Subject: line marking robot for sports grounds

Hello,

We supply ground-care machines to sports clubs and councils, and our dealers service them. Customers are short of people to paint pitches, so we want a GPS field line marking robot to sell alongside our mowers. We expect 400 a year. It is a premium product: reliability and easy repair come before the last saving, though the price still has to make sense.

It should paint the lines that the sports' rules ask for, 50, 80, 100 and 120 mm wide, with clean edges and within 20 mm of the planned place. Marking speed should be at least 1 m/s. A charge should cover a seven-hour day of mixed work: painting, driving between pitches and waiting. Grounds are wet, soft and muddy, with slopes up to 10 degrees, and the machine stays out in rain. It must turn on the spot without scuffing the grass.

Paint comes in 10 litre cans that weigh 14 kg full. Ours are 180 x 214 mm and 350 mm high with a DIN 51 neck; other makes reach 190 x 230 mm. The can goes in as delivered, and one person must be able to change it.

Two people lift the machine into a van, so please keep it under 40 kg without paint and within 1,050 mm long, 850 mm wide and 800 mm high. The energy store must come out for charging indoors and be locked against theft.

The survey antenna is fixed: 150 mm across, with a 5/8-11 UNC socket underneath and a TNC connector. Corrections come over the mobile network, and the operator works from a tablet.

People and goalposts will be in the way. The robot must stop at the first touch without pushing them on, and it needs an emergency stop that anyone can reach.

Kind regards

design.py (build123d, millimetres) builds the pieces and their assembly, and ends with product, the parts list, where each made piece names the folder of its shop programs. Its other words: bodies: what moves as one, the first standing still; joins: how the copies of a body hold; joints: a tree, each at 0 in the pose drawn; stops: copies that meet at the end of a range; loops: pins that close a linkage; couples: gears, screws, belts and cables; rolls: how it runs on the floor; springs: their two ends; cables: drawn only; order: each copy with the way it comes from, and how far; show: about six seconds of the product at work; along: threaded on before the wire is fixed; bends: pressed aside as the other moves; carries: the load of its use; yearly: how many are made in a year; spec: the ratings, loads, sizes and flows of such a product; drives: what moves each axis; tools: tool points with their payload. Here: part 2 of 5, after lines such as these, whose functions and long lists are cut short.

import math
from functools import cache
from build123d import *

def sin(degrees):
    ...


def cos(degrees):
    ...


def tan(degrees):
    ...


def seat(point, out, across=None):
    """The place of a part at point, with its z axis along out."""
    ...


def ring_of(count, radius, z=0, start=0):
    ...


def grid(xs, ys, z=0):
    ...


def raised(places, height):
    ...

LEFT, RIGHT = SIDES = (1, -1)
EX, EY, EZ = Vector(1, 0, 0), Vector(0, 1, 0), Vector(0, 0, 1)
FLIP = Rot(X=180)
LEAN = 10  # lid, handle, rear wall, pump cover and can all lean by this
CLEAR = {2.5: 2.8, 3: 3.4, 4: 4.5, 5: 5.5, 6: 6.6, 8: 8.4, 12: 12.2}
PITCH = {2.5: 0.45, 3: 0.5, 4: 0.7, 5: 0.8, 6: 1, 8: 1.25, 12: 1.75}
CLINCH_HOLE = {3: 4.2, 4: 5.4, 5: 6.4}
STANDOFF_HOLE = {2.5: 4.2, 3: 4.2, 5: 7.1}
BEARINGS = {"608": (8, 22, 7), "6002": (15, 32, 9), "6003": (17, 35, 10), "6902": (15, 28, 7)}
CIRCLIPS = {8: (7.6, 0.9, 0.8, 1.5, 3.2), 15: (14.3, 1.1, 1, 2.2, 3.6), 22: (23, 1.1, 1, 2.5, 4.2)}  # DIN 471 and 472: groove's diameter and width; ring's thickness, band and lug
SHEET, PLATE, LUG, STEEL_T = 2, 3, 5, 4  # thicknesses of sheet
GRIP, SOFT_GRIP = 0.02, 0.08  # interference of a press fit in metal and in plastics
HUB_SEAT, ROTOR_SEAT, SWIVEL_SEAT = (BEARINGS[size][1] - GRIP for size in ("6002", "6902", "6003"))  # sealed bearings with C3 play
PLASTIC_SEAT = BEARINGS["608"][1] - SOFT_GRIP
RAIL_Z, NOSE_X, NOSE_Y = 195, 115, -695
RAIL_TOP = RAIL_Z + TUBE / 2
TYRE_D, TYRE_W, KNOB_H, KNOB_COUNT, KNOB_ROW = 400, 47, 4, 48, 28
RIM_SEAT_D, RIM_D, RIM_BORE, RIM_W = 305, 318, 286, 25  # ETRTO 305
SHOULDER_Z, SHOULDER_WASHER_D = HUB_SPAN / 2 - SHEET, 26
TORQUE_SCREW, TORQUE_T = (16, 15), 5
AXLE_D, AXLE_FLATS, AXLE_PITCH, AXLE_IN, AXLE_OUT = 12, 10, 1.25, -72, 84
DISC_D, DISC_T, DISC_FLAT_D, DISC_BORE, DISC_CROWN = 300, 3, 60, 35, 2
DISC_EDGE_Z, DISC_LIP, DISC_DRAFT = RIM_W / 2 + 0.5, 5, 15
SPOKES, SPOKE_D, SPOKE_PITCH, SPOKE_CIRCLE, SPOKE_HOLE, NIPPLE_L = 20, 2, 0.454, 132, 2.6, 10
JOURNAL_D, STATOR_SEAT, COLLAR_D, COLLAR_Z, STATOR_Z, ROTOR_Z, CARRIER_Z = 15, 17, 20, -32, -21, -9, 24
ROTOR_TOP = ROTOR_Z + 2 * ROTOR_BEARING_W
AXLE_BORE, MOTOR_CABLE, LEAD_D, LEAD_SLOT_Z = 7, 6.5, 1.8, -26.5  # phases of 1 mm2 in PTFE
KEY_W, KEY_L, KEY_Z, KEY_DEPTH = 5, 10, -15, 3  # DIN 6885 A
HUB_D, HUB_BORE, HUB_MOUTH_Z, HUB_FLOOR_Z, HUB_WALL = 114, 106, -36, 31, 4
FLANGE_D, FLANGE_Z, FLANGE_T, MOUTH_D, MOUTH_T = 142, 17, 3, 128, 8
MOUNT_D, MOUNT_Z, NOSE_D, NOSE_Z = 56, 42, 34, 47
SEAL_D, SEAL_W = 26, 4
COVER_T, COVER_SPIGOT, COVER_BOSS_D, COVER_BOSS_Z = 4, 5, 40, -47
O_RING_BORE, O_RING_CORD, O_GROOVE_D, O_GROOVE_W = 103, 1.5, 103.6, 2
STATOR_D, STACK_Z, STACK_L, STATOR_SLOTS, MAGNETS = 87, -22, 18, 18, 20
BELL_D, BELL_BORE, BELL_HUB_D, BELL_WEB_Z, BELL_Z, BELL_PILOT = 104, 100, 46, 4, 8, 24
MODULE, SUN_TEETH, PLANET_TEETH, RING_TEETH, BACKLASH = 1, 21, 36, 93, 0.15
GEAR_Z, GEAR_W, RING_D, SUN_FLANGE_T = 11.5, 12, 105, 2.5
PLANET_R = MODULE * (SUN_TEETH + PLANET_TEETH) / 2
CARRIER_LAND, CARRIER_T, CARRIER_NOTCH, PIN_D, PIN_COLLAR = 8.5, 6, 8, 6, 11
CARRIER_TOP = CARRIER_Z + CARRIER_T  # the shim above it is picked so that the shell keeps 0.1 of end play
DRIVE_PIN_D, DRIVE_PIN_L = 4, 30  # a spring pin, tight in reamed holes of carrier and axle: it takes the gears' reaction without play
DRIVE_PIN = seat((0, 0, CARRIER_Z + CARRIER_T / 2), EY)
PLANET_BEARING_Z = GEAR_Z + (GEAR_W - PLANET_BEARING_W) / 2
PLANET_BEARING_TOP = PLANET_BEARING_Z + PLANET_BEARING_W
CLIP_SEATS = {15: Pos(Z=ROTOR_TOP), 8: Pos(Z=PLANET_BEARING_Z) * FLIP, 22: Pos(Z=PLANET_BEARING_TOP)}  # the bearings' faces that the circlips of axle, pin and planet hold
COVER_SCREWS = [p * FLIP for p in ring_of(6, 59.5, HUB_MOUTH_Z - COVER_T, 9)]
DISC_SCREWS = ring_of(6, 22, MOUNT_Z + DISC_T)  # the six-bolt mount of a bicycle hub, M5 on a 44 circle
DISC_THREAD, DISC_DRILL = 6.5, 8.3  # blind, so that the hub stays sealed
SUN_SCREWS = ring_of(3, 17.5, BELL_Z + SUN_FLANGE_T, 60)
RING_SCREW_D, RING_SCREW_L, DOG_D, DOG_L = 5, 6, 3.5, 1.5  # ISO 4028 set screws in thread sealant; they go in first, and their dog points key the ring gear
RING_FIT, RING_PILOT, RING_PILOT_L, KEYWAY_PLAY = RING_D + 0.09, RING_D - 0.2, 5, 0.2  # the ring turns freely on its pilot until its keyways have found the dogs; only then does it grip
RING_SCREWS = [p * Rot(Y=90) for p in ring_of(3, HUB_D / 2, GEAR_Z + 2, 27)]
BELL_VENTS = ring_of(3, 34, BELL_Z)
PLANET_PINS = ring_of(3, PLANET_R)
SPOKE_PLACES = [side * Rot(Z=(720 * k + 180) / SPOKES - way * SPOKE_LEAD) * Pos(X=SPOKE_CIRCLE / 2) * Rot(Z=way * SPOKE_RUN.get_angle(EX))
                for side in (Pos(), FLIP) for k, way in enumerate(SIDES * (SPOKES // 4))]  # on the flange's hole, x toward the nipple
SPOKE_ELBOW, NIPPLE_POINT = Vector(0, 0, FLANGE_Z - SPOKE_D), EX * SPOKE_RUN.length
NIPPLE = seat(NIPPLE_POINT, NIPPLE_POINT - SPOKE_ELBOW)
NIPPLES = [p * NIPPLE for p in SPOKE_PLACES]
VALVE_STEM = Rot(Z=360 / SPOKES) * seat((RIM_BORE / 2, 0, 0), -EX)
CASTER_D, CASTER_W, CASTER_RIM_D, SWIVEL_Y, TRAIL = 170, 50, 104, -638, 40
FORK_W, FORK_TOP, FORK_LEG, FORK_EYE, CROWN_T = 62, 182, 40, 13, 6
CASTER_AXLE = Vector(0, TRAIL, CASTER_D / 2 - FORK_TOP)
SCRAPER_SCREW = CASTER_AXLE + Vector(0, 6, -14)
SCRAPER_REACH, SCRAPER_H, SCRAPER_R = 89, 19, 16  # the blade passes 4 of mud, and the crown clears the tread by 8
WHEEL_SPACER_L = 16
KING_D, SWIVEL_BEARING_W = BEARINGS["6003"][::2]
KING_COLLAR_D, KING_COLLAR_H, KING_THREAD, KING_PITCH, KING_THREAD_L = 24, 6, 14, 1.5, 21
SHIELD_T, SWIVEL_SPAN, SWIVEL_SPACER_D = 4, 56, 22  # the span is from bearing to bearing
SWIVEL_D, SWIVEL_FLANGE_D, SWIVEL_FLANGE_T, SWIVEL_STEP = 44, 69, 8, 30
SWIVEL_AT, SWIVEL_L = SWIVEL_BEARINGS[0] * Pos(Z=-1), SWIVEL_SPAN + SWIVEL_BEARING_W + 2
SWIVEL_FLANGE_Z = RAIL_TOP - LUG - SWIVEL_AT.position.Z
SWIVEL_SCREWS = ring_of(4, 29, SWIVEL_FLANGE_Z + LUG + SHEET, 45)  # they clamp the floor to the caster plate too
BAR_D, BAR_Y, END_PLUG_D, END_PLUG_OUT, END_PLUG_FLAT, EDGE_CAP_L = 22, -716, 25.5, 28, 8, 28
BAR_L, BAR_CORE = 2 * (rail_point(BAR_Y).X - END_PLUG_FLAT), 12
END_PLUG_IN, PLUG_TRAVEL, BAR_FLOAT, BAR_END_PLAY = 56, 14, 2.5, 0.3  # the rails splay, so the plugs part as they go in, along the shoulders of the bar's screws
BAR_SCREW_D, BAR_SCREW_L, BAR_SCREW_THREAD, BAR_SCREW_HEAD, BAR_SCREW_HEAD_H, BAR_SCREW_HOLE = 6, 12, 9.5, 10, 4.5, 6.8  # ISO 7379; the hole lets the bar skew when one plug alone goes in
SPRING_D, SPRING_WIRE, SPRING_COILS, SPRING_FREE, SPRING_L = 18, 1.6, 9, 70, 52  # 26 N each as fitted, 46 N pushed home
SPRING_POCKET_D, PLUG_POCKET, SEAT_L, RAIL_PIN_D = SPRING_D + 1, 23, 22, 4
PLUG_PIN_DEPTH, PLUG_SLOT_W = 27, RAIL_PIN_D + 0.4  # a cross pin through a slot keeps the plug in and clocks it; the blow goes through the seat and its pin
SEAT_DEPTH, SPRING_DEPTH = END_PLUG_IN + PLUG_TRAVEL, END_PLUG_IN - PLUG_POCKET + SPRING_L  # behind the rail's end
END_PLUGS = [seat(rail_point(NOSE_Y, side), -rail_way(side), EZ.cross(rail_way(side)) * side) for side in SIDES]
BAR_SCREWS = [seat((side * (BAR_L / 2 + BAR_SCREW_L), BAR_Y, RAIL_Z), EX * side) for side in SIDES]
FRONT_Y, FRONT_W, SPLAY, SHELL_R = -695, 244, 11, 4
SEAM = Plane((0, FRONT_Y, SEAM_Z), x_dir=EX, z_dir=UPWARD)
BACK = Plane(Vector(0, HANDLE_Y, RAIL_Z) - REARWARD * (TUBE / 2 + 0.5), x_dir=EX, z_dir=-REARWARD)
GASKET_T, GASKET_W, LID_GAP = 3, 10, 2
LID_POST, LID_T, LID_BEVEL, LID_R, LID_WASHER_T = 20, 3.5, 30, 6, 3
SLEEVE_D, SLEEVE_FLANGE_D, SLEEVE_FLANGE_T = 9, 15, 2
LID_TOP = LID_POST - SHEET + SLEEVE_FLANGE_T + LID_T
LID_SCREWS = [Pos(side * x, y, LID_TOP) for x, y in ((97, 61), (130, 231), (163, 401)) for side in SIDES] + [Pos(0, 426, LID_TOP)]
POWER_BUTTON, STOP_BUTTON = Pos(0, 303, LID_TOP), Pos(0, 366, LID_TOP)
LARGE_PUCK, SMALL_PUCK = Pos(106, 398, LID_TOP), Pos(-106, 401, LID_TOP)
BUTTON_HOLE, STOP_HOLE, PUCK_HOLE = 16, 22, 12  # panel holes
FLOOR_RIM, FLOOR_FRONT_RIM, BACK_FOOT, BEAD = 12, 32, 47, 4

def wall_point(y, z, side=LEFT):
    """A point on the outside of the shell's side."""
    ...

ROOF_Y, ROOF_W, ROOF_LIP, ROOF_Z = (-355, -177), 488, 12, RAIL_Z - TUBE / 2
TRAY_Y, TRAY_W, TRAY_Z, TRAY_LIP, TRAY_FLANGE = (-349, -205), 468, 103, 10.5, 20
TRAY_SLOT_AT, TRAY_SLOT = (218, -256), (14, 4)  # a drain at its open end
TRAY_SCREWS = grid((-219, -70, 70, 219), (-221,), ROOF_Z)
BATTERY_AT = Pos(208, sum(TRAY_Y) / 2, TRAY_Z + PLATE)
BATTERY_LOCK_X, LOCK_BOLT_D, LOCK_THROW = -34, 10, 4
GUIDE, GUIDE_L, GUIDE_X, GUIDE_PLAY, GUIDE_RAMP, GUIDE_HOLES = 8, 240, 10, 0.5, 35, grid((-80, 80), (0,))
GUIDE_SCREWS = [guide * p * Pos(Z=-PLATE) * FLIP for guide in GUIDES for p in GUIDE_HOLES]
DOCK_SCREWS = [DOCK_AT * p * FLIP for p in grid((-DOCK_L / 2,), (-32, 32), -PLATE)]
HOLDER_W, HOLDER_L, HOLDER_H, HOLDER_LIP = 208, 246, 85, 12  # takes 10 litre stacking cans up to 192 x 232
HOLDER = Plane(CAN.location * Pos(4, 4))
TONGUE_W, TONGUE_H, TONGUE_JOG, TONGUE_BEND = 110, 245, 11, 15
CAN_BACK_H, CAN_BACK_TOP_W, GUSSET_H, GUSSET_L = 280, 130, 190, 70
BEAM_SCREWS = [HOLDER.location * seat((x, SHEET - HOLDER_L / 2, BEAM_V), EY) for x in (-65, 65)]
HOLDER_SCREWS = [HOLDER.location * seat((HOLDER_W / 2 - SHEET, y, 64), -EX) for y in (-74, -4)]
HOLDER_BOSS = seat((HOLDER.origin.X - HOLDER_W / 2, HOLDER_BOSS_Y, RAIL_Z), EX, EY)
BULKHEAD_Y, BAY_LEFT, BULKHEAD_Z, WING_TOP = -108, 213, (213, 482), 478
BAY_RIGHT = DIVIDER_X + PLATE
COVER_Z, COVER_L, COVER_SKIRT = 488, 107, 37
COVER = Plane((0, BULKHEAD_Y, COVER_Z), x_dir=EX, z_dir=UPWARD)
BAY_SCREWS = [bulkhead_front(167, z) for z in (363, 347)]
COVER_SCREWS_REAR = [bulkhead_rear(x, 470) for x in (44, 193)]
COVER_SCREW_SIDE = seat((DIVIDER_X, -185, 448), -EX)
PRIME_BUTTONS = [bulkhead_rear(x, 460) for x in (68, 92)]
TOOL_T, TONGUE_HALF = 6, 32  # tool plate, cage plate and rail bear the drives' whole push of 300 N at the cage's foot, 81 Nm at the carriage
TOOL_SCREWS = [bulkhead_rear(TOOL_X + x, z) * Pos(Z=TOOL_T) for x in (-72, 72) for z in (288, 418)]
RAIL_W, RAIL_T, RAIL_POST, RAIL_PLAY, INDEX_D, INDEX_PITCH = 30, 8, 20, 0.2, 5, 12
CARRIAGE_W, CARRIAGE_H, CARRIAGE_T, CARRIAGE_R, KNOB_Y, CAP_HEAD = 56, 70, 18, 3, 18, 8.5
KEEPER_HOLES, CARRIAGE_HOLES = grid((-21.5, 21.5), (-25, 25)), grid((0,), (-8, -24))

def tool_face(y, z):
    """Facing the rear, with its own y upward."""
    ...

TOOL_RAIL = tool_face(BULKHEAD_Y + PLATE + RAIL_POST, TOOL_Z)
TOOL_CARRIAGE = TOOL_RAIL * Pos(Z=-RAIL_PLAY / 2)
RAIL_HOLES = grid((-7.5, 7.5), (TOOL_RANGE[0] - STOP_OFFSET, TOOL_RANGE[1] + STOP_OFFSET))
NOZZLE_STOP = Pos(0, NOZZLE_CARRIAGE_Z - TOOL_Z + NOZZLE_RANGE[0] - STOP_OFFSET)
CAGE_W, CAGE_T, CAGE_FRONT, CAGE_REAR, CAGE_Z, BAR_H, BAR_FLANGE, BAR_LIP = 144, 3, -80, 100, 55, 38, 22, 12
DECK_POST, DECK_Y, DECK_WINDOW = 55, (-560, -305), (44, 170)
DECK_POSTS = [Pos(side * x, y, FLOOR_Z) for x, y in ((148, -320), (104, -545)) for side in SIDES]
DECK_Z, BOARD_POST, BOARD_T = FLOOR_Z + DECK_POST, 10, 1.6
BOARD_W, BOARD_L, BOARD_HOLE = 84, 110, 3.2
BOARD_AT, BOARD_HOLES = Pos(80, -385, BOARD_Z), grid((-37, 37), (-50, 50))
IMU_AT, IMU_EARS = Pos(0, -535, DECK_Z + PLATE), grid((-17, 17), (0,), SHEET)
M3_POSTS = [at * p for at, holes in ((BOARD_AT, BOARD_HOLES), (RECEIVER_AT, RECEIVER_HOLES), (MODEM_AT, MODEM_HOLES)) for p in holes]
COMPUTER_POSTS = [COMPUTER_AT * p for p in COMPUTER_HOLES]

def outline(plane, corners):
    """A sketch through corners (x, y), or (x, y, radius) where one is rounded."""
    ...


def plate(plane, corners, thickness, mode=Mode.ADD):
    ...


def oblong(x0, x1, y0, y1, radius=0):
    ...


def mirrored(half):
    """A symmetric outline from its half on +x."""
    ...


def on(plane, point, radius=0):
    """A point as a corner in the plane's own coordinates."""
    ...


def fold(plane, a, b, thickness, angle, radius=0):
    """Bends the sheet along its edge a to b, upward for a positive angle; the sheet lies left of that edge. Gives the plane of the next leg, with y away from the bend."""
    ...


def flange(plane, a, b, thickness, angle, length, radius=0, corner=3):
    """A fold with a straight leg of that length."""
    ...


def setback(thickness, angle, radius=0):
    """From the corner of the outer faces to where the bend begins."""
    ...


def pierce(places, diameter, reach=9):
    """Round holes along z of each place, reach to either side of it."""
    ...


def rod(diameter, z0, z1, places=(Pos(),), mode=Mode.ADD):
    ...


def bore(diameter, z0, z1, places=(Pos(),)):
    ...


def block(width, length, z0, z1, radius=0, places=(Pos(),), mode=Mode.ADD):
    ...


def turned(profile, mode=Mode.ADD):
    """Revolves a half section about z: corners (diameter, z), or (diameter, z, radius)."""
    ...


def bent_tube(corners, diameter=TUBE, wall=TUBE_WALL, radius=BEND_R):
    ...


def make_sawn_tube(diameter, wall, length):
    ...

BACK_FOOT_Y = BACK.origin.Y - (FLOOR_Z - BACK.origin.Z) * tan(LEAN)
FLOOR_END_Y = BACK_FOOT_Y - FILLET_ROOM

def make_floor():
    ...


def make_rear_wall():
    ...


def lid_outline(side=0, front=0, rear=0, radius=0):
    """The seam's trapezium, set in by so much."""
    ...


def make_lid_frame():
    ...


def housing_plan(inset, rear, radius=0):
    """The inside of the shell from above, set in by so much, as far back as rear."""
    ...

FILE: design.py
def make_seam_sealant():
    """One unbroken bead: along the floor's rims, through its four corners, up both edges of the rear wall and under its heel."""
    side_top, front_top = (RAIL_TOP + setback(SHEET, 90) + rim for rim in (FLOOR_RIM, FLOOR_FRONT_RIM))
    foot, top = on(BACK, (0, BACK_FOOT_Y, RAIL_TOP))[1], on(BACK, SEAM.origin)[1]
    edge = [(wall_point(BACK.from_local_coords((0, v, 0)).Y, 0).X, v) for v in (foot - BEAD, top)]
    corner, rear = housing_plan(0, BACK_FOOT_Y)[0], BACK_FOOT_Y - 2 * BEAD
    with BuildPart() as part:
        for z, end in ((side_top, rear), (front_top, corner[1] + BEAD + 1)):
            with BuildPart():
                plate(Plane.XY.offset(z - 1), housing_plan(0, end), BEAD)
                plate(Plane.XY.offset(z - 1), housing_plan(BEAD, end + 1), BEAD, Mode.SUBTRACT)
                if end == rear:
                    block(FRONT_W + 20, 3 * BEAD, 0, BEAD, places=[Pos(0, FRONT_Y + BEAD, z - 1)], mode=Mode.SUBTRACT)
        block(5 * BEAD, 5 * BEAD, RAIL_TOP, front_top + BEAD - 1, places=grid((corner[0], -corner[0]), (corner[1],)))
        for side in SIDES:
            plate(BACK, [(side * (x - inset), v) for inset, (x, v) in ((0, edge[0]), (0, edge[1]), (2.5 * BEAD, edge[1]), (2.5 * BEAD, edge[0]))], 2 * BEAD)
            plate(BACK, oblong(side * (edge[0][0] - 3.5 * BEAD), side * edge[0][0], foot - BEAD, foot + 4.5 * BEAD), 4 * BEAD)
        plate(Plane.XY.offset(RAIL_TOP + 0.5), oblong(-edge[0][0], edge[0][0], FLOOR_END_Y - BEAD, FLOOR_END_Y + 1), BEAD - 0.5)
        plate(Plane.XY.offset(RAIL_TOP), housing_plan(0, BACK_FOOT_Y + 1, SHELL_R), top + BEAD, Mode.INTERSECT)
        for sheet in (make_floor(), make_rear_wall(), SEAM.location * make_lid_frame()):
            add(sheet, mode=Mode.SUBTRACT)
    return part.part


GASKET_OUTER, GASKET_INNER = lid_outline(0.5, 0.5, 0.5, LID_R), lid_outline(GASKET_W, GASKET_W, GASKET_W, LID_R)


def make_lid_gasket():
    with BuildPart() as part:
        plate(Plane.XY, GASKET_OUTER, GASKET_T)
        plate(Plane.XY, GASKET_INNER, GASKET_T, Mode.SUBTRACT)
    return part.part


def lid_form(wall=0, below=0):
    """The lid as a solid, or what lies inside its wall, drawn on below its rim."""
    inset, height = wall / cos(LID_BEVEL) - below * tan(LID_BEVEL), LID_TOP - LID_GAP - wall + below
    with BuildPart() as part:
        extrude(outline(Plane.XY.offset(LID_GAP - below), lid_outline(inset, inset, inset)), amount=height, dir=EZ, taper=LID_BEVEL)
        fillet(part.edges().filter_by(lambda e: e.center().Z > LID_GAP - below + 1), LID_R - wall)
    return part.part


LID_HOLES = [*((p, SLEEVE_D) for p in LID_SCREWS), (POWER_BUTTON, BUTTON_HOLE + 0.2), (STOP_BUTTON, STOP_HOLE + 0.3), (LARGE_PUCK, PUCK_HOLE + 0.2), (SMALL_PUCK, PUCK_HOLE + 0.2)]


def make_lid():
    with BuildPart() as part:
        add(lid_form())
        add(lid_form(LID_T, 2), mode=Mode.SUBTRACT)
        for place, diameter in LID_HOLES:
            pierce([place], diameter)
    return part.part


SLEEVE_PROFILE = [(SLEEVE_D - 0.8, LID_T), (SLEEVE_D + SOFT_GRIP, LID_T - 0.5), (SLEEVE_D + SOFT_GRIP, 0), (SLEEVE_FLANGE_D, 0), (SLEEVE_FLANGE_D, -SLEEVE_FLANGE_T)]


def make_lid_sleeve():
    """A compression limiter, pressed into the lid from below: the screw's pull goes from washer to standoff through steel, and the lid lies on the flange."""
    with BuildPart() as part:
        turned([(CLEAR[5], LID_T), *SLEEVE_PROFILE, (CLEAR[5], -SLEEVE_FLANGE_T)])
    return part.part


def make_battery_tray():
    level, half, inset = Plane.XY.offset(TRAY_Z), TRAY_W / 2, setback(PLATE, 90)
    front, rear = TRAY_Y[0] + inset, TRAY_Y[1] - inset
    height = ROOF_Z - PLATE - TRAY_Z - 2 * inset
    with BuildPart() as part:
        plate(level, oblong(-half, half, front, rear), PLATE)
        flange(level, (-half, front), (half, front), PLATE, 90, TRAY_LIP, corner=5)
        wall = flange(level, (half, rear), (-half, rear), PLATE, 90, height, corner=0)
        flange(wall, (half, height), (-half, height), PLATE, 90, TRAY_FLANGE)
        pierce(TRAY_SCREWS, CLINCH_HOLE[5])
        pierce(DOCK_SCREWS, CLEAR[5])
        pierce(GUIDE_SCREWS[:4], CLEAR[3])
        pierce([BATTERY_AT * Pos(X=BATTERY_LOCK_X)], LOCK_BOLT_D + 1)
        with BuildSketch(level), Locations(TRAY_SLOT_AT):
            SlotOverall(*TRAY_SLOT, rotation=90)
        extrude(amount=PLATE, mode=Mode.SUBTRACT)
    return part.part


def make_battery_guide():
    """One on each side leads the battery onto the dock's pins."""
    end, nose = GUIDE_L / 2, GUIDE_L / 2 - 14
    with BuildPart() as part:
        plate(Plane.XY, mirrored([(nose, -GUIDE / 2), (end, -1.5), (end, 1.5), (nose, GUIDE / 2)]), GUIDE)
        pierce(GUIDE_HOLES, 3)
    return part.part


TOP_GUIDE_FACE = Plane.XZ.offset(-GUIDE / 2)


def make_top_guide():
    """Keeps the battery down, and its bolt in the tray; its ramps level a pack that comes in tilted."""
    with BuildPart() as part:
        plate(TOP_GUIDE_FACE, mirrored([(GUIDE_L / 2, 0), (GUIDE_L / 2, 1), (GUIDE_L / 2 - GUIDE_RAMP, GUIDE)]), GUIDE)
        pierce(GUIDE_HOLES, 3)
    return part.part


def make_pump_cover():
    level, rear, right = COVER.offset(-SHEET), -setback(SHEET, 90 + LEAN), BAY_RIGHT + setback(SHEET, 90)
    ends = (right + 4, BAY_LEFT - 7)
    with BuildPart() as part:
        plate(level, [(right, -COVER_L), (BAY_LEFT - 18, -COVER_L, 4), (BAY_LEFT, rear), (right, rear)], SHEET)
        skirt = flange(level, (ends[1], rear), (ends[0], rear), SHEET, -90 - LEAN, COVER_SKIRT)
        flange(level, (right, rear - 8), (right, -COVER_L), SHEET, -90, COVER_SKIRT, corner=8)
        (x0, y), (x1, _) = sorted(on(skirt, p.position) for p in PRIME_BUTTONS)
        plate(skirt, oblong(x0 - 13, x1 + 13, y - 13, COVER_SKIRT + 10, 4), SHEET, Mode.SUBTRACT)
        pierce([*COVER_SCREWS_REAR, COVER_SCREW_SIDE], CLINCH_HOLE[5])
    return part.part


def make_can_holder():
    """An open tray with a flared rear lip, drawn about the middle of its bottom. The tongue on its front wall leads the foot of a tilted can down into it."""
    level, inset = Plane.XY.offset(-SHEET), setback(SHEET, 90)
    x, y, height = HOLDER_W / 2 - inset, HOLDER_L / 2 - inset, HOLDER_H - inset
    with BuildPart() as part:
        plate(level, oblong(-x, x, -y, y), SHEET)
        for side in SIDES:
            flange(level, (side * x, side * (3 - y)), (side * x, side * (y - 3)), SHEET, 90, height)
        front, half, slope = flange(level, (3 - x, -y), (x - 3, -y), SHEET, 90, height), TONGUE_W / 2, round(TONGUE_JOG / sin(TONGUE_BEND))
        jog = flange(front, (half, height), (-half, height), SHEET, -TONGUE_BEND, slope, corner=0)
        flange(jog, (half, slope), (-half, slope), SHEET, TONGUE_BEND, TONGUE_H - HOLDER_H - slope, corner=12)
        rear = flange(level, (x - 3, y), (3 - x, y), SHEET, 90, height, corner=0)
        flange(rear, (x - 3, height), (3 - x, height), SHEET, -45, HOLDER_LIP)
        pierce([HOLDER.location.inverse() * p for p in (*BEAM_SCREWS, *HOLDER_SCREWS, HOLDER_BOSS)], CLEAR[5])
        pierce(grid((-60, 60), (20 - y,)), 10)  # drains
    return part.part


CAN_BACK = Plane.XZ.offset(setback(SHEET, 90) + 0.5 - HOLDER_L / 2)


def make_can_back():
    """Stands loose in the holder and shields the can. With it lifted out, the can tips out backward under the hoop."""
    half = HOLDER_W / 2 - 2 * setback(SHEET, 90) - 0.5
    with BuildPart() as part:
        plate(CAN_BACK, mirrored([(half, 0), (half, GUSSET_H), (CAN_BACK_TOP_W / 2, GUSSET_H + 20), (CAN_BACK_TOP_W / 2, CAN_BACK_H, 10)]), SHEET)
        for side in SIDES:
            gusset = fold(CAN_BACK, *[(side * half, 0), (side * half, GUSSET_H)][::side], SHEET, 90)
            low, high = (on(gusset, (0, 0, z))[0] for z in (0, GUSSET_H))
            plate(gusset, [(low, 0), (high, 0), (high, 14, 5), (low, GUSSET_L, 3)], SHEET)
    return part.part


def make_electronics_tray():
    with BuildPart() as part:
        plate(Plane.XY.offset(DECK_Z), mirrored([(wall_point(y, 0).X - 30, y, 10) for y in DECK_Y]), PLATE)
        block(*DECK_WINDOW, 0, PLATE, 12, [Pos(0, DECK_Y[1] - 20 - DECK_WINDOW[1] / 2, DECK_Z)], Mode.SUBTRACT)
        pierce(DECK_POSTS, CLEAR[4], 70)
        pierce(M3_POSTS + COMPUTER_POSTS, STANDOFF_HOLE[3], 20)
        pierce([IMU_AT * p for p in IMU_EARS], CLINCH_HOLE[3])
    return part.part


def make_controller_board():
    with BuildPart() as part:
        block(BOARD_W, BOARD_L, 0, BOARD_T, 3)
        pierce(BOARD_HOLES, BOARD_HOLE)
    return part.part


def make_pump_relay():
    """Stands in the middle of the controller board, clear of its sockets."""
    with BuildPart() as part:
        block(13, 29, 0, 16, 1)
    return part.part


# ---- Front bar
END_PLUG_PROFILE = [(END_PLUG_D - 2, -END_PLUG_IN), (END_PLUG_D, 1 - END_PLUG_IN), (END_PLUG_D, END_PLUG_OUT - 2), (END_PLUG_D - 4, END_PLUG_OUT)]
END_PLUG_SCREW = END_PLUGS[0].inverse() * BAR_SCREWS[0] * Pos(Z=-BAR_FLOAT)
END_PLUG_FACE = END_PLUGS[0].inverse() * seat((BAR_L / 2 + BAR_END_PLAY, BAR_Y, RAIL_Z), -EX, EY)
END_PLUG_FLAT_REAR, BAR_COUNTERBORE = BAR_D / 2 + 1, BAR_SCREW_HEAD + 1
PLUG_SLOT_L = PLUG_TRAVEL + RAIL_PIN_D + 1
PLUG_SLOT_Z = (PLUG_SLOT_L - RAIL_PIN_D) / 2 - PLUG_PIN_DEPTH


def spring_pocket(mouth, depth):
    """The half section of a flat-bottomed pocket that goes up from mouth."""
    return [(0, mouth + depth), (SPRING_POCKET_D, mouth + depth), (SPRING_POCKET_D, mouth + 0.5), (SPRING_POCKET_D + 1, mouth)]


def make_end_plug():
    """One plug, turned over, serves both rails."""
    with BuildPart() as part:
        turned([*spring_pocket(-END_PLUG_IN, PLUG_POCKET), *END_PLUG_PROFILE, (0, END_PLUG_OUT)])
        plate(Plane(END_PLUG_FACE), oblong(-20, END_PLUG_FLAT_REAR, -20, 20), 10, Mode.SUBTRACT)
        bore(BAR_SCREW_HOLE, -20, 0, [END_PLUG_SCREW])
        bore(BAR_COUNTERBORE, 0, 15, [END_PLUG_SCREW])
        with BuildSketch(Plane((0, 0, PLUG_SLOT_Z), x_dir=EZ, z_dir=EY)):
            SlotOverall(PLUG_SLOT_L, PLUG_SLOT_W)
        extrude(amount=END_PLUG_D, both=True, mode=Mode.SUBTRACT)
    return part.part


SEAT_POCKET = SPRING_DEPTH - SEAT_DEPTH
SEAT_PROFILE = [(END_PLUG_D - 1, 0), (END_PLUG_D, 0.5), (END_PLUG_D, SEAT_L - 1), (END_PLUG_D - 2, SEAT_L)]


def make_spring_seat():
    """Lies in the rail against a cross pin; the plug's tail meets its rim at the end of the travel."""
    with BuildPart() as part:
        turned([*spring_pocket(0, SEAT_POCKET), *SEAT_PROFILE, (0, SEAT_L)])
    return part.part


def make_bumper_spring():
    return make_sawn_tube(SPRING_D, SPRING_WIRE, SPRING_L)


BAR_THREAD = 16


def make_front_bar():
    with BuildPart() as part:
        rod(BAR_CORE, -BAR_L / 2, BAR_L / 2)
        chamfer(part.edges().filter_by(GeomType.CIRCLE), 0.5)
        for end in (Pos(Z=BAR_L / 2), FLIP * Pos(Z=BAR_L / 2)):
            bore(5, -BAR_THREAD, 0, [end])
            bore(5 - PITCH[5], -BAR_THREAD - 3, 0, [end])
    return part.part


def make_switching_edge():
    """A rubber sleeve on the front bar; pressed anywhere, its two conductors touch, and the robot stops."""
    with BuildPart() as part:
        turned(oblong(BAR_CORE, BAR_D, -BAR_L / 2, BAR_L / 2))
        chamfer(part.edges().filter_by(GeomType.CIRCLE).sort_by(SortBy.RADIUS)[-2:], 0.5)
        with Locations(*[Pos(Z=side * (BAR_L / 2 - EDGE_CAP_L)) for side in SIDES]):  # the seams of its end caps
            Torus(BAR_D / 2, 0.5, mode=Mode.SUBTRACT)
    return part.part


# ---- Hub motor: the stator and the planets' carrier stand on the axle, the ring gear turns the shell
STATOR_FIT = STATOR_SEAT + 0.03  # the press fit holds the stator against the collar, the key takes its torque

AXLE_INNER_END = [(AXLE_D - 2, AXLE_IN), (AXLE_D, AXLE_IN + 1), (AXLE_D, -SHOULDER_Z), (JOURNAL_D - 0.6, -SHOULDER_Z), (JOURNAL_D, 0.8 - SHOULDER_Z), (JOURNAL_D, COLLAR_Z), (COLLAR_D, COLLAR_Z)]
AXLE_OUTER_END = [(AXLE_D - 2, AXLE_OUT), (AXLE_D, AXLE_OUT - 1), (AXLE_D, SHOULDER_Z), (JOURNAL_D - 0.6, SHOULDER_Z), (JOURNAL_D, SHOULDER_Z - 0.8), (JOURNAL_D, ROTOR_Z),
                  (STATOR_SEAT - 0.6, ROTOR_Z), (STATOR_FIT, ROTOR_Z - 0.3), (STATOR_FIT, STATOR_Z), (COLLAR_D, STATOR_Z)]
AXLE_CABLE_WAY = [(0, AXLE_OUT), (0, LEAD_SLOT_Z + 4), (AXLE_BORE, LEAD_SLOT_Z + 1.9), (AXLE_BORE, AXLE_IN + 0.5), (AXLE_BORE + 1, AXLE_IN)]  # potted round the cable
AXLE_FLAT_SPANS = ((AXLE_IN, -SHOULDER_Z), (SHOULDER_Z, AXLE_OUT))
LEAD_SLOT_L, LEAD_SLOT_W, LEAD_SLOT_FLOOR = 9, 6, 0.5


def clip_groove(size):
    """The diameter of a circlip's groove, and the z of its flanks."""
    diameter, width = CIRCLIPS[size][:2]
    return diameter, [(CLIP_SEATS[size] * Pos(Z=z)).position.Z for z in (0, width)]


def cut_groove(size):
    diameter, flanks = clip_groove(size)
    turned(oblong(diameter, size + math.copysign(2, size - diameter), *flanks), Mode.SUBTRACT)


def clip_place(size):
    """Against the groove's far flank."""
    return CLIP_SEATS[size] * Pos(Z=CIRCLIPS[size][1] - CIRCLIPS[size][2])


def make_axle():
    with BuildPart() as part:
        turned(AXLE_INNER_END + AXLE_OUTER_END[::-1] + AXLE_CABLE_WAY)
        cut_groove(JOURNAL_D)
        pierce([DRIVE_PIN], DRIVE_PIN_D)
        for z0, z1 in AXLE_FLAT_SPANS:
            block(AXLE_D, 4, z0, z1, places=grid((0,), (AXLE_FLATS / 2 + 2, -AXLE_FLATS / 2 - 2)), mode=Mode.SUBTRACT)
        for y, z, length, width in ((STATOR_SEAT / 2 - KEY_DEPTH, KEY_Z, KEY_L, KEY_W), (LEAD_SLOT_FLOOR, LEAD_SLOT_Z, LEAD_SLOT_L, LEAD_SLOT_W)):
            with BuildSketch(Plane((0, y, z), x_dir=EZ, z_dir=EY)):
                SlotOverall(length, width)
            extrude(amount=COLLAR_D, mode=Mode.SUBTRACT)
    return part.part


def make_circlip(size):
    groove, _, thickness, band, lug = CIRCLIPS[size]
    way = math.copysign(1, size - groove)
    reach = groove / 2 + way * (lug / 2 + 0.1)
    eyes = [Rot(Z=side * math.degrees(math.asin((lug / 2 + 0.4) / reach))) * Pos(X=reach) for side in SIDES]
    with BuildPart() as part:
        turned(oblong(groove, groove + 2 * way * band, 0, thickness))
        rod(lug, 0, thickness, eyes)
        bore(0.4 * lug, 0, thickness, eyes)
        block(groove, 1.2, 0, thickness, places=[Pos(X=groove / 2)], mode=Mode.SUBTRACT)
    return part.part


def axle_hole(thickness):
    """A hole that fits the axle's flats."""
    with BuildSketch() as sketch:
        Circle(AXLE_D / 2 + 0.1)
        Rectangle(AXLE_D + 1, AXLE_FLATS + 0.1, mode=Mode.INTERSECT)
    extrude(sketch.sketch, amount=thickness, mode=Mode.SUBTRACT)


CARRIER_BORE = JOURNAL_D + 0.05


def make_carrier(hole=CARRIER_BORE):
    """Its two notches let drill, reamer and drive pin in."""
    with BuildPart() as part:
        plate(Plane.XY, [on(Plane.XY, p.position, CARRIER_LAND) for p in ring_of(3, PLANET_R + 2 * CARRIER_LAND)], CARRIER_T)
        block(CARRIER_NOTCH, PLANET_R, 0, CARRIER_T, 1.5, grid((0,), [side * (DRIVE_PIN_L + PLANET_R) / 2 for side in SIDES]), Mode.SUBTRACT)
        bore(hole, 0, CARRIER_T)
        pierce([Pos(Z=-CARRIER_Z) * DRIVE_PIN], DRIVE_PIN_D, DRIVE_PIN_L / 2 + 1)
        pierce(PLANET_PINS, PIN_D)
    return part.part


PIN_FIT, PIN_JOURNAL, PIN_TIP = PIN_D + 0.03, BEARINGS["608"][0], PLANET_BEARING_Z - 2
PIN_PROFILE = [(0, PIN_TIP), (PIN_JOURNAL - 0.6, PIN_TIP), (PIN_JOURNAL, PIN_TIP + 0.3), (PIN_JOURNAL, PLANET_BEARING_TOP), (PIN_COLLAR, PLANET_BEARING_TOP), (PIN_COLLAR, CARRIER_Z),
               (PIN_FIT, CARRIER_Z), (PIN_FIT, CARRIER_TOP - 0.4), (PIN_FIT - 0.8, CARRIER_TOP), (0, CARRIER_TOP)]


def make_planet_pin():
    with BuildPart() as part:
        turned(PIN_PROFILE)
        cut_groove(PIN_JOURNAL)
    return part.part


def make_shoulder_washer():
    """Hard steel: it spreads the pull of the axle's shoulder or nut over the dropout."""
    with BuildPart() as part:
        rod(SHOULDER_WASHER_D, 0, SHEET)
        axle_hole(SHEET)
    return part.part


def make_lead_grommet():
    with BuildPart() as part:
        with BuildSketch(Plane((0, COLLAR_D / 2, LEAD_SLOT_Z), x_dir=EZ, z_dir=-EY)):
            SlotOverall(LEAD_SLOT_L + 0.2, LEAD_SLOT_W + 0.2)
            SlotOverall(LEAD_SLOT_L - 1.2, LEAD_SLOT_W - 1.2, mode=Mode.SUBTRACT)
        extrude(amount=(COLLAR_D - AXLE_BORE) / 2 - 0.5)
    return part.part


def make_torque_plate():
    x, y = TORQUE_SCREW
    with BuildPart() as part:
        plate(Plane.XY, [(-11, -12, 9), (12, -12, 9), (x + 7, y - 4, 5), (x + 7, y + 7, 6), (x - 6, y + 7, 5), (-11, 11, 9)], TORQUE_T)
        axle_hole(TORQUE_T)
        pierce([Pos(x, y)], CLEAR[5])
    return part.part


HUB_OUTSIDE = [(MOUTH_D, HUB_MOUTH_Z), (MOUTH_D, HUB_MOUTH_Z + MOUTH_T), (HUB_D, HUB_MOUTH_Z + MOUTH_T), (HUB_D, -FLANGE_Z - FLANGE_T), (FLANGE_D, -FLANGE_Z - FLANGE_T), (FLANGE_D, -FLANGE_Z), (HUB_D, -FLANGE_Z),
               (HUB_D, FLANGE_Z), (FLANGE_D, FLANGE_Z), (FLANGE_D, FLANGE_Z + FLANGE_T), (HUB_D, FLANGE_Z + FLANGE_T), (HUB_D, HUB_FLOOR_Z - 1), (HUB_D - 8, HUB_FLOOR_Z + HUB_WALL),
               (MOUNT_D, HUB_FLOOR_Z + HUB_WALL), (MOUNT_D, MOUNT_Z), (NOSE_D, MOUNT_Z), (NOSE_D, NOSE_Z - 0.5), (NOSE_D - 1, NOSE_Z)]
HUB_INSIDE = [(SEAL_D, NOSE_Z), (SEAL_D, HUB_FLOOR_Z + 9), (HUB_SEAT, HUB_FLOOR_Z + 9), (HUB_SEAT, HUB_FLOOR_Z + 0.5), (33, HUB_FLOOR_Z), (RING_D - 9, HUB_FLOOR_Z), (RING_D - 9, GEAR_Z + GEAR_W + 1),
              (RING_D, GEAR_Z + GEAR_W + 1), (RING_D, GEAR_Z - 1), (HUB_BORE, GEAR_Z - 3), (HUB_BORE, HUB_MOUTH_Z + 1), (HUB_BORE + 1, HUB_MOUTH_Z)]
SPOKE_HOLES = raised(SPOKE_PLACES, FLANGE_Z + FLANGE_T / 2)


def make_hub_shell():
    with BuildPart() as part:
        turned(HUB_OUTSIDE + HUB_INSIDE)
        pierce(SPOKE_HOLES, SPOKE_HOLE, FLANGE_T)
        bore(4, -COVER_T - MOUTH_T, 0, COVER_SCREWS)
        bore(5, -DISC_T - DISC_THREAD, 0, DISC_SCREWS)
        bore(5 - PITCH[5], -DISC_T - DISC_DRILL, 0, DISC_SCREWS)
        bore(RING_SCREW_D, -RING_SCREW_L, 1, RING_SCREWS)
    return part.part


COVER_FACE_Z, O_RING_Z = HUB_MOUTH_Z + COVER_SPIGOT, HUB_MOUTH_Z + 2.5
COVER_OUTSIDE = [(COVER_BOSS_D - 2, COVER_BOSS_Z), (COVER_BOSS_D, COVER_BOSS_Z + 1), (COVER_BOSS_D, COVER_BOSS_Z + 4), (HUB_BORE - 6, HUB_MOUTH_Z - COVER_T), (MOUTH_D - 1, HUB_MOUTH_Z - COVER_T),
                 (MOUTH_D, HUB_MOUTH_Z - COVER_T + 0.5), (MOUTH_D, HUB_MOUTH_Z), (HUB_BORE - 0.08, HUB_MOUTH_Z), (HUB_BORE - 0.08, COVER_FACE_Z - 0.5), (HUB_BORE - 1, COVER_FACE_Z)]
COVER_INSIDE = [(33, COVER_FACE_Z), (HUB_SEAT, COVER_FACE_Z - 0.5), (HUB_SEAT, COLLAR_Z - 9), (SEAL_D, COLLAR_Z - 9), (SEAL_D, COVER_BOSS_Z)]


def make_hub_cover():
    with BuildPart() as part:
        turned(COVER_OUTSIDE + COVER_INSIDE)
        turned(oblong(O_GROOVE_D, HUB_BORE, O_RING_Z - O_GROOVE_W / 2, O_RING_Z + O_GROOVE_W / 2), Mode.SUBTRACT)
        pierce(COVER_SCREWS, CLEAR[4])
    return part.part


BELL_OUTSIDE = [(BELL_D, STACK_Z), (BELL_D, BELL_Z - 2), (BELL_D - 4, BELL_Z)]
BELL_INSIDE = [(BELL_PILOT, BELL_Z), (BELL_PILOT, ROTOR_TOP), (ROTOR_SEAT, ROTOR_TOP), (ROTOR_SEAT, ROTOR_Z + 0.5), (29, ROTOR_Z), (BELL_HUB_D, ROTOR_Z), (BELL_HUB_D, BELL_WEB_Z), (BELL_BORE - 4, BELL_WEB_Z),
               (BELL_BORE - 4, STACK_Z + STACK_L), (BELL_BORE, STACK_Z + STACK_L), (BELL_BORE, STACK_Z + 0.5), (BELL_BORE + 1, STACK_Z)]
BELL_VENT_D = 10


def make_rotor_bell():
    with BuildPart() as part:
        turned(BELL_OUTSIDE + BELL_INSIDE)
        pierce(BELL_VENTS, BELL_VENT_D)
        pierce(SUN_SCREWS, 3, 20)
    return part.part


AIR_GAP, MAGNET_T, MAGNET_GAP = 0.5, 2, 1.5


def make_magnet_ring():
    """Neodymium magnets in a steel ring, which carries their flux from pole to pole."""
    with BuildPart() as part:
        turned(oblong(STATOR_D + 2 * AIR_GAP, BELL_BORE - 0.06, STACK_Z, STACK_Z + STACK_L))
        with Locations(*ring_of(MAGNETS, STATOR_D / 2 + AIR_GAP, STACK_Z + STACK_L / 2)):
            Box(2 * MAGNET_T, MAGNET_GAP, STACK_L, mode=Mode.SUBTRACT)
    return part.part


TOOTH_W, TOOTH_ROOT, TOOTH_TIP = 7, 29, 41


def make_stator():
    with BuildPart() as part:
        with BuildSketch(Plane.XY.offset(STACK_Z)):
            Circle(STATOR_D / 2)
            Circle(TOOTH_TIP, mode=Mode.SUBTRACT)
            with PolarLocations(TOOTH_TIP, STATOR_SLOTS, 180 / STATOR_SLOTS):
                Rectangle(8, 2, mode=Mode.SUBTRACT)
            with PolarLocations((TOOTH_ROOT + TOOTH_TIP) / 2, STATOR_SLOTS):
                Rectangle(TOOTH_TIP - TOOTH_ROOT + 2, TOOTH_W)
            Circle(TOOTH_ROOT)
        extrude(amount=STACK_L)
        bore(2 * TOOTH_ROOT - 8, STACK_Z, STATOR_Z)
        bore(2 * TOOTH_ROOT - 8, ROTOR_Z - 1, 0)
        bore(STATOR_SEAT, STACK_Z, 0)
        block(KEY_W, 2 * (KEY_W - KEY_DEPTH + 0.3), STACK_Z, 0, places=[Pos(0, STATOR_SEAT / 2)], mode=Mode.SUBTRACT)
    return part.part


COIL_END, COIL_W, COIL_GAP = 4, 13, 0.4


def make_winding():
    """A coil on each tooth, narrowing with its slots toward the root, joined by the star ring."""
    with BuildPart() as part:
        with BuildSketch(*[Plane(p * Pos(Z=STACK_Z + STACK_L / 2) * Rot(Y=90)) for p in ring_of(STATOR_SLOTS, TOOTH_ROOT + 1)]):
            RectangleRounded(STACK_L + 2 * COIL_END, COIL_W, 3)
            Rectangle(STACK_L, TOOTH_W, mode=Mode.SUBTRACT)
        extrude(amount=TOOTH_TIP - TOOTH_ROOT - 2)
        with Locations(*ring_of(STATOR_SLOTS, (TOOTH_ROOT + TOOTH_TIP) / 2, STACK_Z + STACK_L / 2, 180 / STATOR_SLOTS)):
            Box(TOOTH_TIP - TOOTH_ROOT, COIL_GAP, STACK_L + 2 * COIL_END, mode=Mode.SUBTRACT)
        turned(oblong(2 * TOOTH_ROOT - 2, 2 * TOOTH_ROOT + 5, STACK_Z - COIL_END + 0.5, STACK_Z - 1))
    return part.part


def make_hall_board():
    """A curved board with three Hall sensors."""
    top = STACK_Z - COIL_END
    with BuildPart() as part:
        with BuildSketch(Plane.XY.offset(top - BOARD_T)):
            Circle(STATOR_D / 2)
            Circle(TOOTH_ROOT - 5, mode=Mode.SUBTRACT)
            Polygon((0, 0), (60, 8), (60, 60), (-60, 60), (-60, 8), align=None, mode=Mode.INTERSECT)
        extrude(amount=BOARD_T)
        block(1.6, 4, top, STACK_Z, places=[Rot(Z=angle) * Pos(STATOR_D / 2 - 1.2, 0) for angle in (30, 90, 150)])
    return part.part


def teeth(count, root, tip, thinner):
    """The outline of involute teeth of 20 degrees; the first stands on +x."""
    pitch = MODULE * count / 2
    base = pitch * cos(20)
    roll = lambda r: math.tan(a := math.acos(base / max(r, base))) - a
    half = lambda r: math.degrees((math.pi * MODULE / 2 - thinner) / 2 / pitch + roll(pitch) - roll(r))
    point = lambda r, angle: (r * cos(angle), r * sin(angle))
    edges = []
    for middle in (360 * k / count for k in range(count)):
        edges += [Edge.make_three_point_arc(*[point(r, middle + way * half(r)) for r in (root, pitch, tip)]) for way in (-1, 1)]
        edges += [Edge.make_line(point(tip, middle - half(tip)), point(tip, middle + half(tip))), Edge.make_line(point(root, middle + half(root)), point(root, middle + 360 / count - half(root)))]
    return Face(Wire(edges))


def gear(count, z0, z1):
    extrude(Pos(Z=z0) * teeth(count, MODULE * (count / 2 - 1.25), MODULE * (count / 2 + 1), BACKLASH), amount=z1 - z0, dir=EZ)


def make_sun_gear():
    with BuildPart() as part:
        rod(BELL_PILOT - 0.04, BELL_Z - 1.5, BELL_Z)
        rod(BELL_HUB_D - 2, BELL_Z, BELL_Z + SUN_FLANGE_T)
        gear(SUN_TEETH, BELL_Z + SUN_FLANGE_T, GEAR_Z + GEAR_W)
        bore(JOURNAL_D + 0.6, 0, CARRIER_Z)
        with Locations(*SUN_SCREWS):
            CounterSinkHole(CLEAR[3] / 2, 6.7 / 2, SUN_FLANGE_T, 90)
    return part.part


def make_planet_gear():
    """Its bearing lies between a lip and a circlip."""
    with BuildPart() as part:
        gear(PLANET_TEETH, GEAR_Z, GEAR_Z + GEAR_W)
        bore(19, GEAR_Z, PLANET_BEARING_Z)
        bore(PLASTIC_SEAT, PLANET_BEARING_Z, GEAR_Z + GEAR_W)
        cut_groove(22)
    return part.part


def make_ring_gear():
    """Three keyways run the length of its outside; their mouths are flared."""
    back, front, half = GEAR_Z - 1, GEAR_Z + GEAR_W + 1, (DOG_D + KEYWAY_PLAY) / 2
    with BuildPart() as part:
        turned([(0, back), (RING_FIT, back), (RING_FIT, front - RING_PILOT_L - 1), (RING_PILOT, front - RING_PILOT_L), (RING_PILOT, front - 0.5), (RING_PILOT - 1, front), (0, front)])
        gaps = teeth(RING_TEETH, MODULE * (RING_TEETH / 2 - 0.85), MODULE * (RING_TEETH / 2 + 1.25), -BACKLASH)
        extrude(Rot(Z=180 / RING_TEETH) * gaps, amount=CARRIER_TOP, dir=EZ, mode=Mode.SUBTRACT)
        for screw in RING_SCREWS:
            floor = Plane((screw * Pos(Z=-RING_SCREW_L - KEYWAY_PLAY)).position - EZ * screw.position.Z, x_dir=EZ.cross(screw.z_axis.direction), z_dir=screw.z_axis.direction)
            plate(floor, mirrored([(half, back), (half, front - 2), (half + 1, front)]), 2 * DOG_L, Mode.SUBTRACT)
    return part.part


PLANETS = [p * Rot(Z=180 + (180 + 120 * k * SUN_TEETH) / PLANET_TEETH) for k, p in enumerate(PLANET_PINS)]


def make_lip_seal():
    with BuildPart() as part:
        turned([(JOURNAL_D, 0), (JOURNAL_D + 3, 0), (JOURNAL_D + 4, SEAL_W - 1.5), (SEAL_D - 3, SEAL_W - 1.5), (SEAL_D - 3, 0), (SEAL_D, 0), (SEAL_D, SEAL_W), (JOURNAL_D + 2, SEAL_W), (JOURNAL_D, 1)])
    return part.part


def make_o_ring():
    with BuildPart() as part:
        Torus((O_RING_BORE + O_RING_CORD) / 2, O_RING_CORD / 2)
    return part.part


def make_key():
    with BuildPart() as part:
        with BuildSketch(Plane((0, 0, 0), x_dir=EZ, z_dir=EY)):
            SlotOverall(KEY_L, KEY_W)
        extrude(amount=KEY_W)
    return part.part


# ---- Drive wheel
def make_spoke():
    """With its head outside the hub's flange."""
    head = Vector(0, 0, FLANGE_Z + FLANGE_T)
    with BuildPart() as part:
        bent_tube([head, SPOKE_ELBOW, NIPPLE.position], SPOKE_D, 0, 1.5)
        rod(4, 0, 1.2, [Pos(head)])
    return part.part


def make_nipple():
    with BuildPart() as part:
        turned([(SPOKE_D, -NIPPLE_L), (4, -NIPPLE_L), (4, 0), (6, 0), (6, 1), (4.5, 2), (SPOKE_D, 2)])
    return part.part


def make_rim():
    half = [(RIM_BORE, 7, 3), (RIM_BORE + 8, RIM_W / 2, 3), (RIM_D, RIM_W / 2), (RIM_D, RIM_W / 2 - 2), (RIM_SEAT_D, RIM_W / 2 - 2), (RIM_SEAT_D, 7), (RIM_BORE + 7, 5)]
    with BuildPart() as part:
        turned(half + [(c[0], -c[1], *c[2:]) for c in reversed(half)])
        bore(4.2, -8, 0, NIPPLES)
        bore(6.6, 0, 3, NIPPLES)
        pierce([VALVE_STEM], 8.4)
    return part.part


def make_tyre():
    """A knobby 50-305 tyre with its tube and valve; each row of knobs has a band of the tread to itself."""
    minor = TYRE_W / 2 - 1
    major, bead = TYRE_D / 2 - KNOB_H - minor, RIM_W / 2 - 2
    at = lambda angle: (major + minor * cos(angle), minor * sin(angle))
    tread = [at(KNOB_ROW * (k - 2.5)) for k in range(6)]
    foot, toe = RIM_D / 2 + 0.6, 0.977 * RIM_SEAT_D / 2  # the beads grip the rim's seat
    wall = math.sqrt(minor ** 2 - (major - foot) ** 2)
    with BuildPart() as part:
        with BuildSketch(Plane.XZ):
            with BuildLine():
                ThreePointArc((foot, -wall), at(-90), tread[0])
                Polyline(*tread)
                ThreePointArc(tread[-1], at(90), (foot, wall))
                Polyline((foot, wall), (foot, bead), (toe, bead), (toe, -bead), (foot, -bead), (foot, -wall))
            make_face()
            with Locations((major + 1, 0)):
                Circle(minor - 5, mode=Mode.SUBTRACT)
        revolve(axis=Axis.Z)
        with Locations(*[p * Rot(Y=KNOB_ROW * row) * Pos(X=minor + KNOB_H / 2 - 1.1) for row in range(-2, 3) for p in ring_of(KNOB_COUNT, major, start=180 * (row + 0.5) / KNOB_COUNT)]):
            Box(KNOB_H + 2, 13, 8)
        rod(8, (RIM_BORE - RIM_SEAT_D) / 2 - 1, 28, [VALVE_STEM])
    return part.part


def disc_form(wall=0, below=0):
    """The section under the disc's outer face, or under its inner face, drawn on below its rim."""
    top, side = MOUNT_Z + DISC_T - wall, DISC_D / 2 - wall / cos(DISC_DRAFT)
    flat, edge = (DISC_FLAT_D / 2, top), (side - (DISC_LIP - wall) * tan(DISC_DRAFT), DISC_EDGE_Z + DISC_LIP - wall)
    with BuildSketch(Plane.XZ) as sketch:
        with BuildLine():
            SagittaArc(flat, edge, DISC_CROWN)
            Polyline(edge, (side + below * tan(DISC_DRAFT), DISC_EDGE_Z - below), (0, DISC_EDGE_Z - below), (0, top), flat)
        make_face()
        fillet(sketch.vertices().sort_by_distance((*edge, 0))[0], DISC_T + 2 - wall)
    return sketch.sketch


def make_wheel_disc():
    with BuildPart() as part:
        revolve(disc_form(), Axis.Z)
        revolve(disc_form(DISC_T, 1), Axis.Z, mode=Mode.SUBTRACT)
        bore(DISC_BORE, 0, NOSE_Z)
        pierce(DISC_SCREWS, CLEAR[5])
    return part.part


# ---- Caster: drawn about the swivel's axis, on top of the fork
def make_fork_crown():
    with BuildPart() as part:
        block(FORK_W, FORK_LEG, -CROWN_T, 0)
        pierce([Pos()], KING_D + 0.2)
    return part.part


KING_SHOULDER = KING_COLLAR_H + SHIELD_T + SWIVEL_SPAN + SWIVEL_BEARING_W - 3
KING_TOP = KING_SHOULDER + KING_THREAD_L + 3
KING_FOOT = [(KING_D - 6, -CROWN_T), (KING_D, 3 - CROWN_T), (KING_D, 0), (KING_COLLAR_D, 0)]
KING_STEM = [(KING_THREAD - 2, KING_TOP), (KING_THREAD, KING_TOP - 1), (KING_THREAD, KING_SHOULDER), (KING_D - 1, KING_SHOULDER), (KING_D, KING_SHOULDER - 0.5), (KING_D, KING_COLLAR_H), (KING_COLLAR_D, KING_COLLAR_H)]


def make_king_pin():
    """Its collar stands on the crown; its foot is welded flush from below, so that nothing hangs over the tyre."""
    with BuildPart() as part:
        turned([(0, -CROWN_T), *KING_FOOT, *KING_STEM[::-1], (0, KING_TOP)])
    return part.part


def make_fork_leg():
    axle, screw = CASTER_AXLE, SCRAPER_SCREW
    foot = screw.Z - FORK_EYE + 3
    with BuildPart() as part:
        plate(Plane.YZ, [(-FORK_LEG / 2, 0), (-FORK_LEG / 2, -2 * STEEL_T), (axle.Y - FORK_EYE, foot, 10), (screw.Y + FORK_EYE + 6, foot, 10), (FORK_LEG / 2, -2 * STEEL_T), (FORK_LEG / 2, 0)], STEEL_T)
        pierce([seat(axle, EX)], CLEAR[8])
        pierce([seat(screw, EX)], 4)
    return part.part


def make_scraper():
    """Wipes mud off the caster's tyre."""
    axle, screw, half = CASTER_AXLE, SCRAPER_SCREW, FORK_W / 2 + STEEL_T - SCRAPER_R
    blade, low, high = Plane.XZ.offset(-axle.Y - SCRAPER_REACH - SHEET), axle.Z, axle.Z + SCRAPER_H
    start = axle.Y + SCRAPER_REACH - SCRAPER_R
    corners = ((start, low, 0), (start, high, 0), (axle.Y + 40, high, 80), (axle.Y - 12, axle.Z + 10, 9), (axle.Y - 8, screw.Z - 11, 9), (screw.Y + 18, screw.Z - 11, 10), (axle.Y + 40, low, 20))
    with BuildPart() as part:
        plate(blade, oblong(-half, half, low, high), SHEET)
        for side in SIDES:
            arm = fold(blade, *[(side * half, low), (side * half, high)][::side], SHEET, 90, SCRAPER_R)
            plate(arm, [on(arm, (0, y, z), r) for y, z, r in corners], SHEET)
        pierce([seat(axle, EX)], CLEAR[8], FORK_W)
        pierce([seat(screw, EX)], CLEAR[4], FORK_W)
    return part.part


SWIVEL_OUTSIDE = [(SWIVEL_D - 1, 0), (SWIVEL_D, 0.5), (SWIVEL_D, SWIVEL_FLANGE_Z - SWIVEL_FLANGE_T), (SWIVEL_FLANGE_D, SWIVEL_FLANGE_Z - SWIVEL_FLANGE_T), (SWIVEL_FLANGE_D, SWIVEL_FLANGE_Z),
                  (SWIVEL_D, SWIVEL_FLANGE_Z), (SWIVEL_D, SWIVEL_L - 0.5), (SWIVEL_D - 1, SWIVEL_L)]
SWIVEL_LEDGES = (SWIVEL_SPAN + 1, SWIVEL_BEARING_W + 1)
SWIVEL_INSIDE = [(SWIVEL_SEAT + 1, SWIVEL_L), (SWIVEL_SEAT, SWIVEL_L - 0.5), (SWIVEL_SEAT, SWIVEL_LEDGES[0]), (SWIVEL_STEP, SWIVEL_LEDGES[0]),
                 (SWIVEL_STEP, SWIVEL_LEDGES[1]), (SWIVEL_SEAT, SWIVEL_LEDGES[1]), (SWIVEL_SEAT, 0.5), (SWIVEL_SEAT + 1, 0)]


def make_swivel_housing():
    with BuildPart() as part:
        turned(SWIVEL_OUTSIDE + SWIVEL_INSIDE)
        pierce(SWIVEL_SCREWS, 5, 20)
    return part.part


SWIVEL_SPACER, WHEEL_SPACER = (KING_D + 0.5, SWIVEL_SPACER_D, SWIVEL_SPAN - SWIVEL_BEARING_W), (8.2, 12, WHEEL_SPACER_L)
SHIELD_PROFILE = [(SWIVEL_SPACER[0], 0), (SWIVEL_D - 4, 0), (SWIVEL_D, 1), (SWIVEL_D, SHIELD_T - 1.5), (SWIVEL_SPACER_D, SHIELD_T - 1.5), (SWIVEL_SPACER_D, SHIELD_T), (SWIVEL_SPACER[0], SHIELD_T)]


def make_dirt_shield():
    """Lies between the king pin's collar and the lower bearing; its narrow gap to the housing keeps grass out."""
    with BuildPart() as part:
        turned(SHIELD_PROFILE)
    return part.part


def make_spacer(inside, outside, length):
    with BuildPart() as part:
        turned(oblong(inside, outside, 0, length))
    return part.part


def make_caster_tyre():
    with BuildPart() as part:
        turned([(CASTER_RIM_D, 15 - CASTER_W / 2 - 8), (CASTER_RIM_D + 14, -CASTER_W / 2, 12), (CASTER_D, -CASTER_W / 2, 19), (CASTER_D, CASTER_W / 2, 19), (CASTER_RIM_D + 14, CASTER_W / 2, 12), (CASTER_RIM_D, CASTER_W / 2 + 8 - 15)])
        for side in SIDES:  # chevron tread
            with Locations(*[p * Pos(Z=side * 13) * Rot(Y=-side * 24) * Rot(X=side * 35) for p in ring_of(20, CASTER_D / 2, start=4.5 * side + 9)]):
                Box(12, 5, 30, mode=Mode.SUBTRACT)
    return part.part


def make_caster_rim():
    inner, outer = WHEEL_SPACER_L / 2, WHEEL_SPACER_L / 2 + 7
    half = [(18, inner), (PLASTIC_SEAT, inner), (PLASTIC_SEAT, outer), (30, outer), (34, 3), (CASTER_RIM_D - 14, 3), (CASTER_RIM_D - 8, 18), (CASTER_RIM_D, 18)]
    with BuildPart() as part:
        turned(half + [(d, -z) for d, z in reversed(half)])
        block(CASTER_RIM_D / 2 - 18, 3, -10, 10, places=ring_of(5, CASTER_RIM_D / 4 + 5))  # ribs
    return part.part


# ---- Spray tool
def make_tool_plate():
    face = Plane(tool_face(BULKHEAD_Y + PLATE, 0))
    with BuildPart() as part:
        plate(face, mirrored([(TONGUE_HALF - 8, 232, 6), (TONGUE_HALF, 274, 12), (82, 274, 6), (82, 432, 6)]), TOOL_T)
        plate(face, oblong(26, 60, 312, 392, 8), TOOL_T, Mode.SUBTRACT)
        plate(face, oblong(-40, -22, 312, 392, 8), TOOL_T, Mode.SUBTRACT)
        pierce(TOOL_SCREWS, CLEAR[5])
        pierce(BAY_SCREWS, 5, 2 * TOOL_T)
        pierce([TOOL_RAIL * p for p in RAIL_HOLES], STANDOFF_HOLE[5], 25)
    return part.part


TOOL_RAIL_ENDS, NOZZLE_RAIL_ENDS = (RAIL_HOLES[0].position.Y - 10, RAIL_HOLES[2].position.Y + 52), (NOZZLE_STOP.position.Y - 9, 2)
INDEX_HOLES = grid((0,), [KNOB_Y + INDEX_PITCH * (k + 0.5) for k in range(-5, 11) if k not in (6, 7)])


def make_tool_rail():
    with BuildPart() as part:
        plate(Plane.XY, oblong(-RAIL_W / 2, RAIL_W / 2, *TOOL_RAIL_ENDS), RAIL_T)
        pierce(RAIL_HOLES, CLEAR[5])
        pierce(INDEX_HOLES, INDEX_D)
    return part.part


def make_nozzle_rail():
    with BuildPart() as part:
        plate(Plane.XY, oblong(-RAIL_W / 2, RAIL_W / 2, *NOZZLE_RAIL_ENDS), RAIL_T)
        pierce(CARRIAGE_HOLES, CLEAR[5])
        pierce([NOZZLE_STOP], 5)
    return part.part


GROOVE_W, GROOVE_DEPTH = RAIL_W + RAIL_PLAY, RAIL_T + RAIL_PLAY


def make_carriage():
    """Slides on a rail; its knob clamps the rail against the plate that closes the groove."""
    with BuildPart() as part:
        block(CARRIAGE_W, CARRIAGE_H, 0, CARRIAGE_T, CARRIAGE_R)
        block(GROOVE_W, CARRIAGE_H, 0, GROOVE_DEPTH, mode=Mode.SUBTRACT)
        pierce(KEEPER_HOLES, 4, CARRIAGE_T)
        pierce(CARRIAGE_HOLES, 5, CARRIAGE_T)
        pierce([Pos(0, KNOB_Y)], 8, CARRIAGE_T)
    return part.part


def make_keeper():
    with BuildPart() as part:
        block(CARRIAGE_W, CARRIAGE_H, -SHEET, 0, CARRIAGE_R)
        pierce(KEEPER_HOLES, CLEAR[4])
    return part.part


CAGE_WALL = Plane(TOOL_CARRIAGE).offset(-CAGE_T)
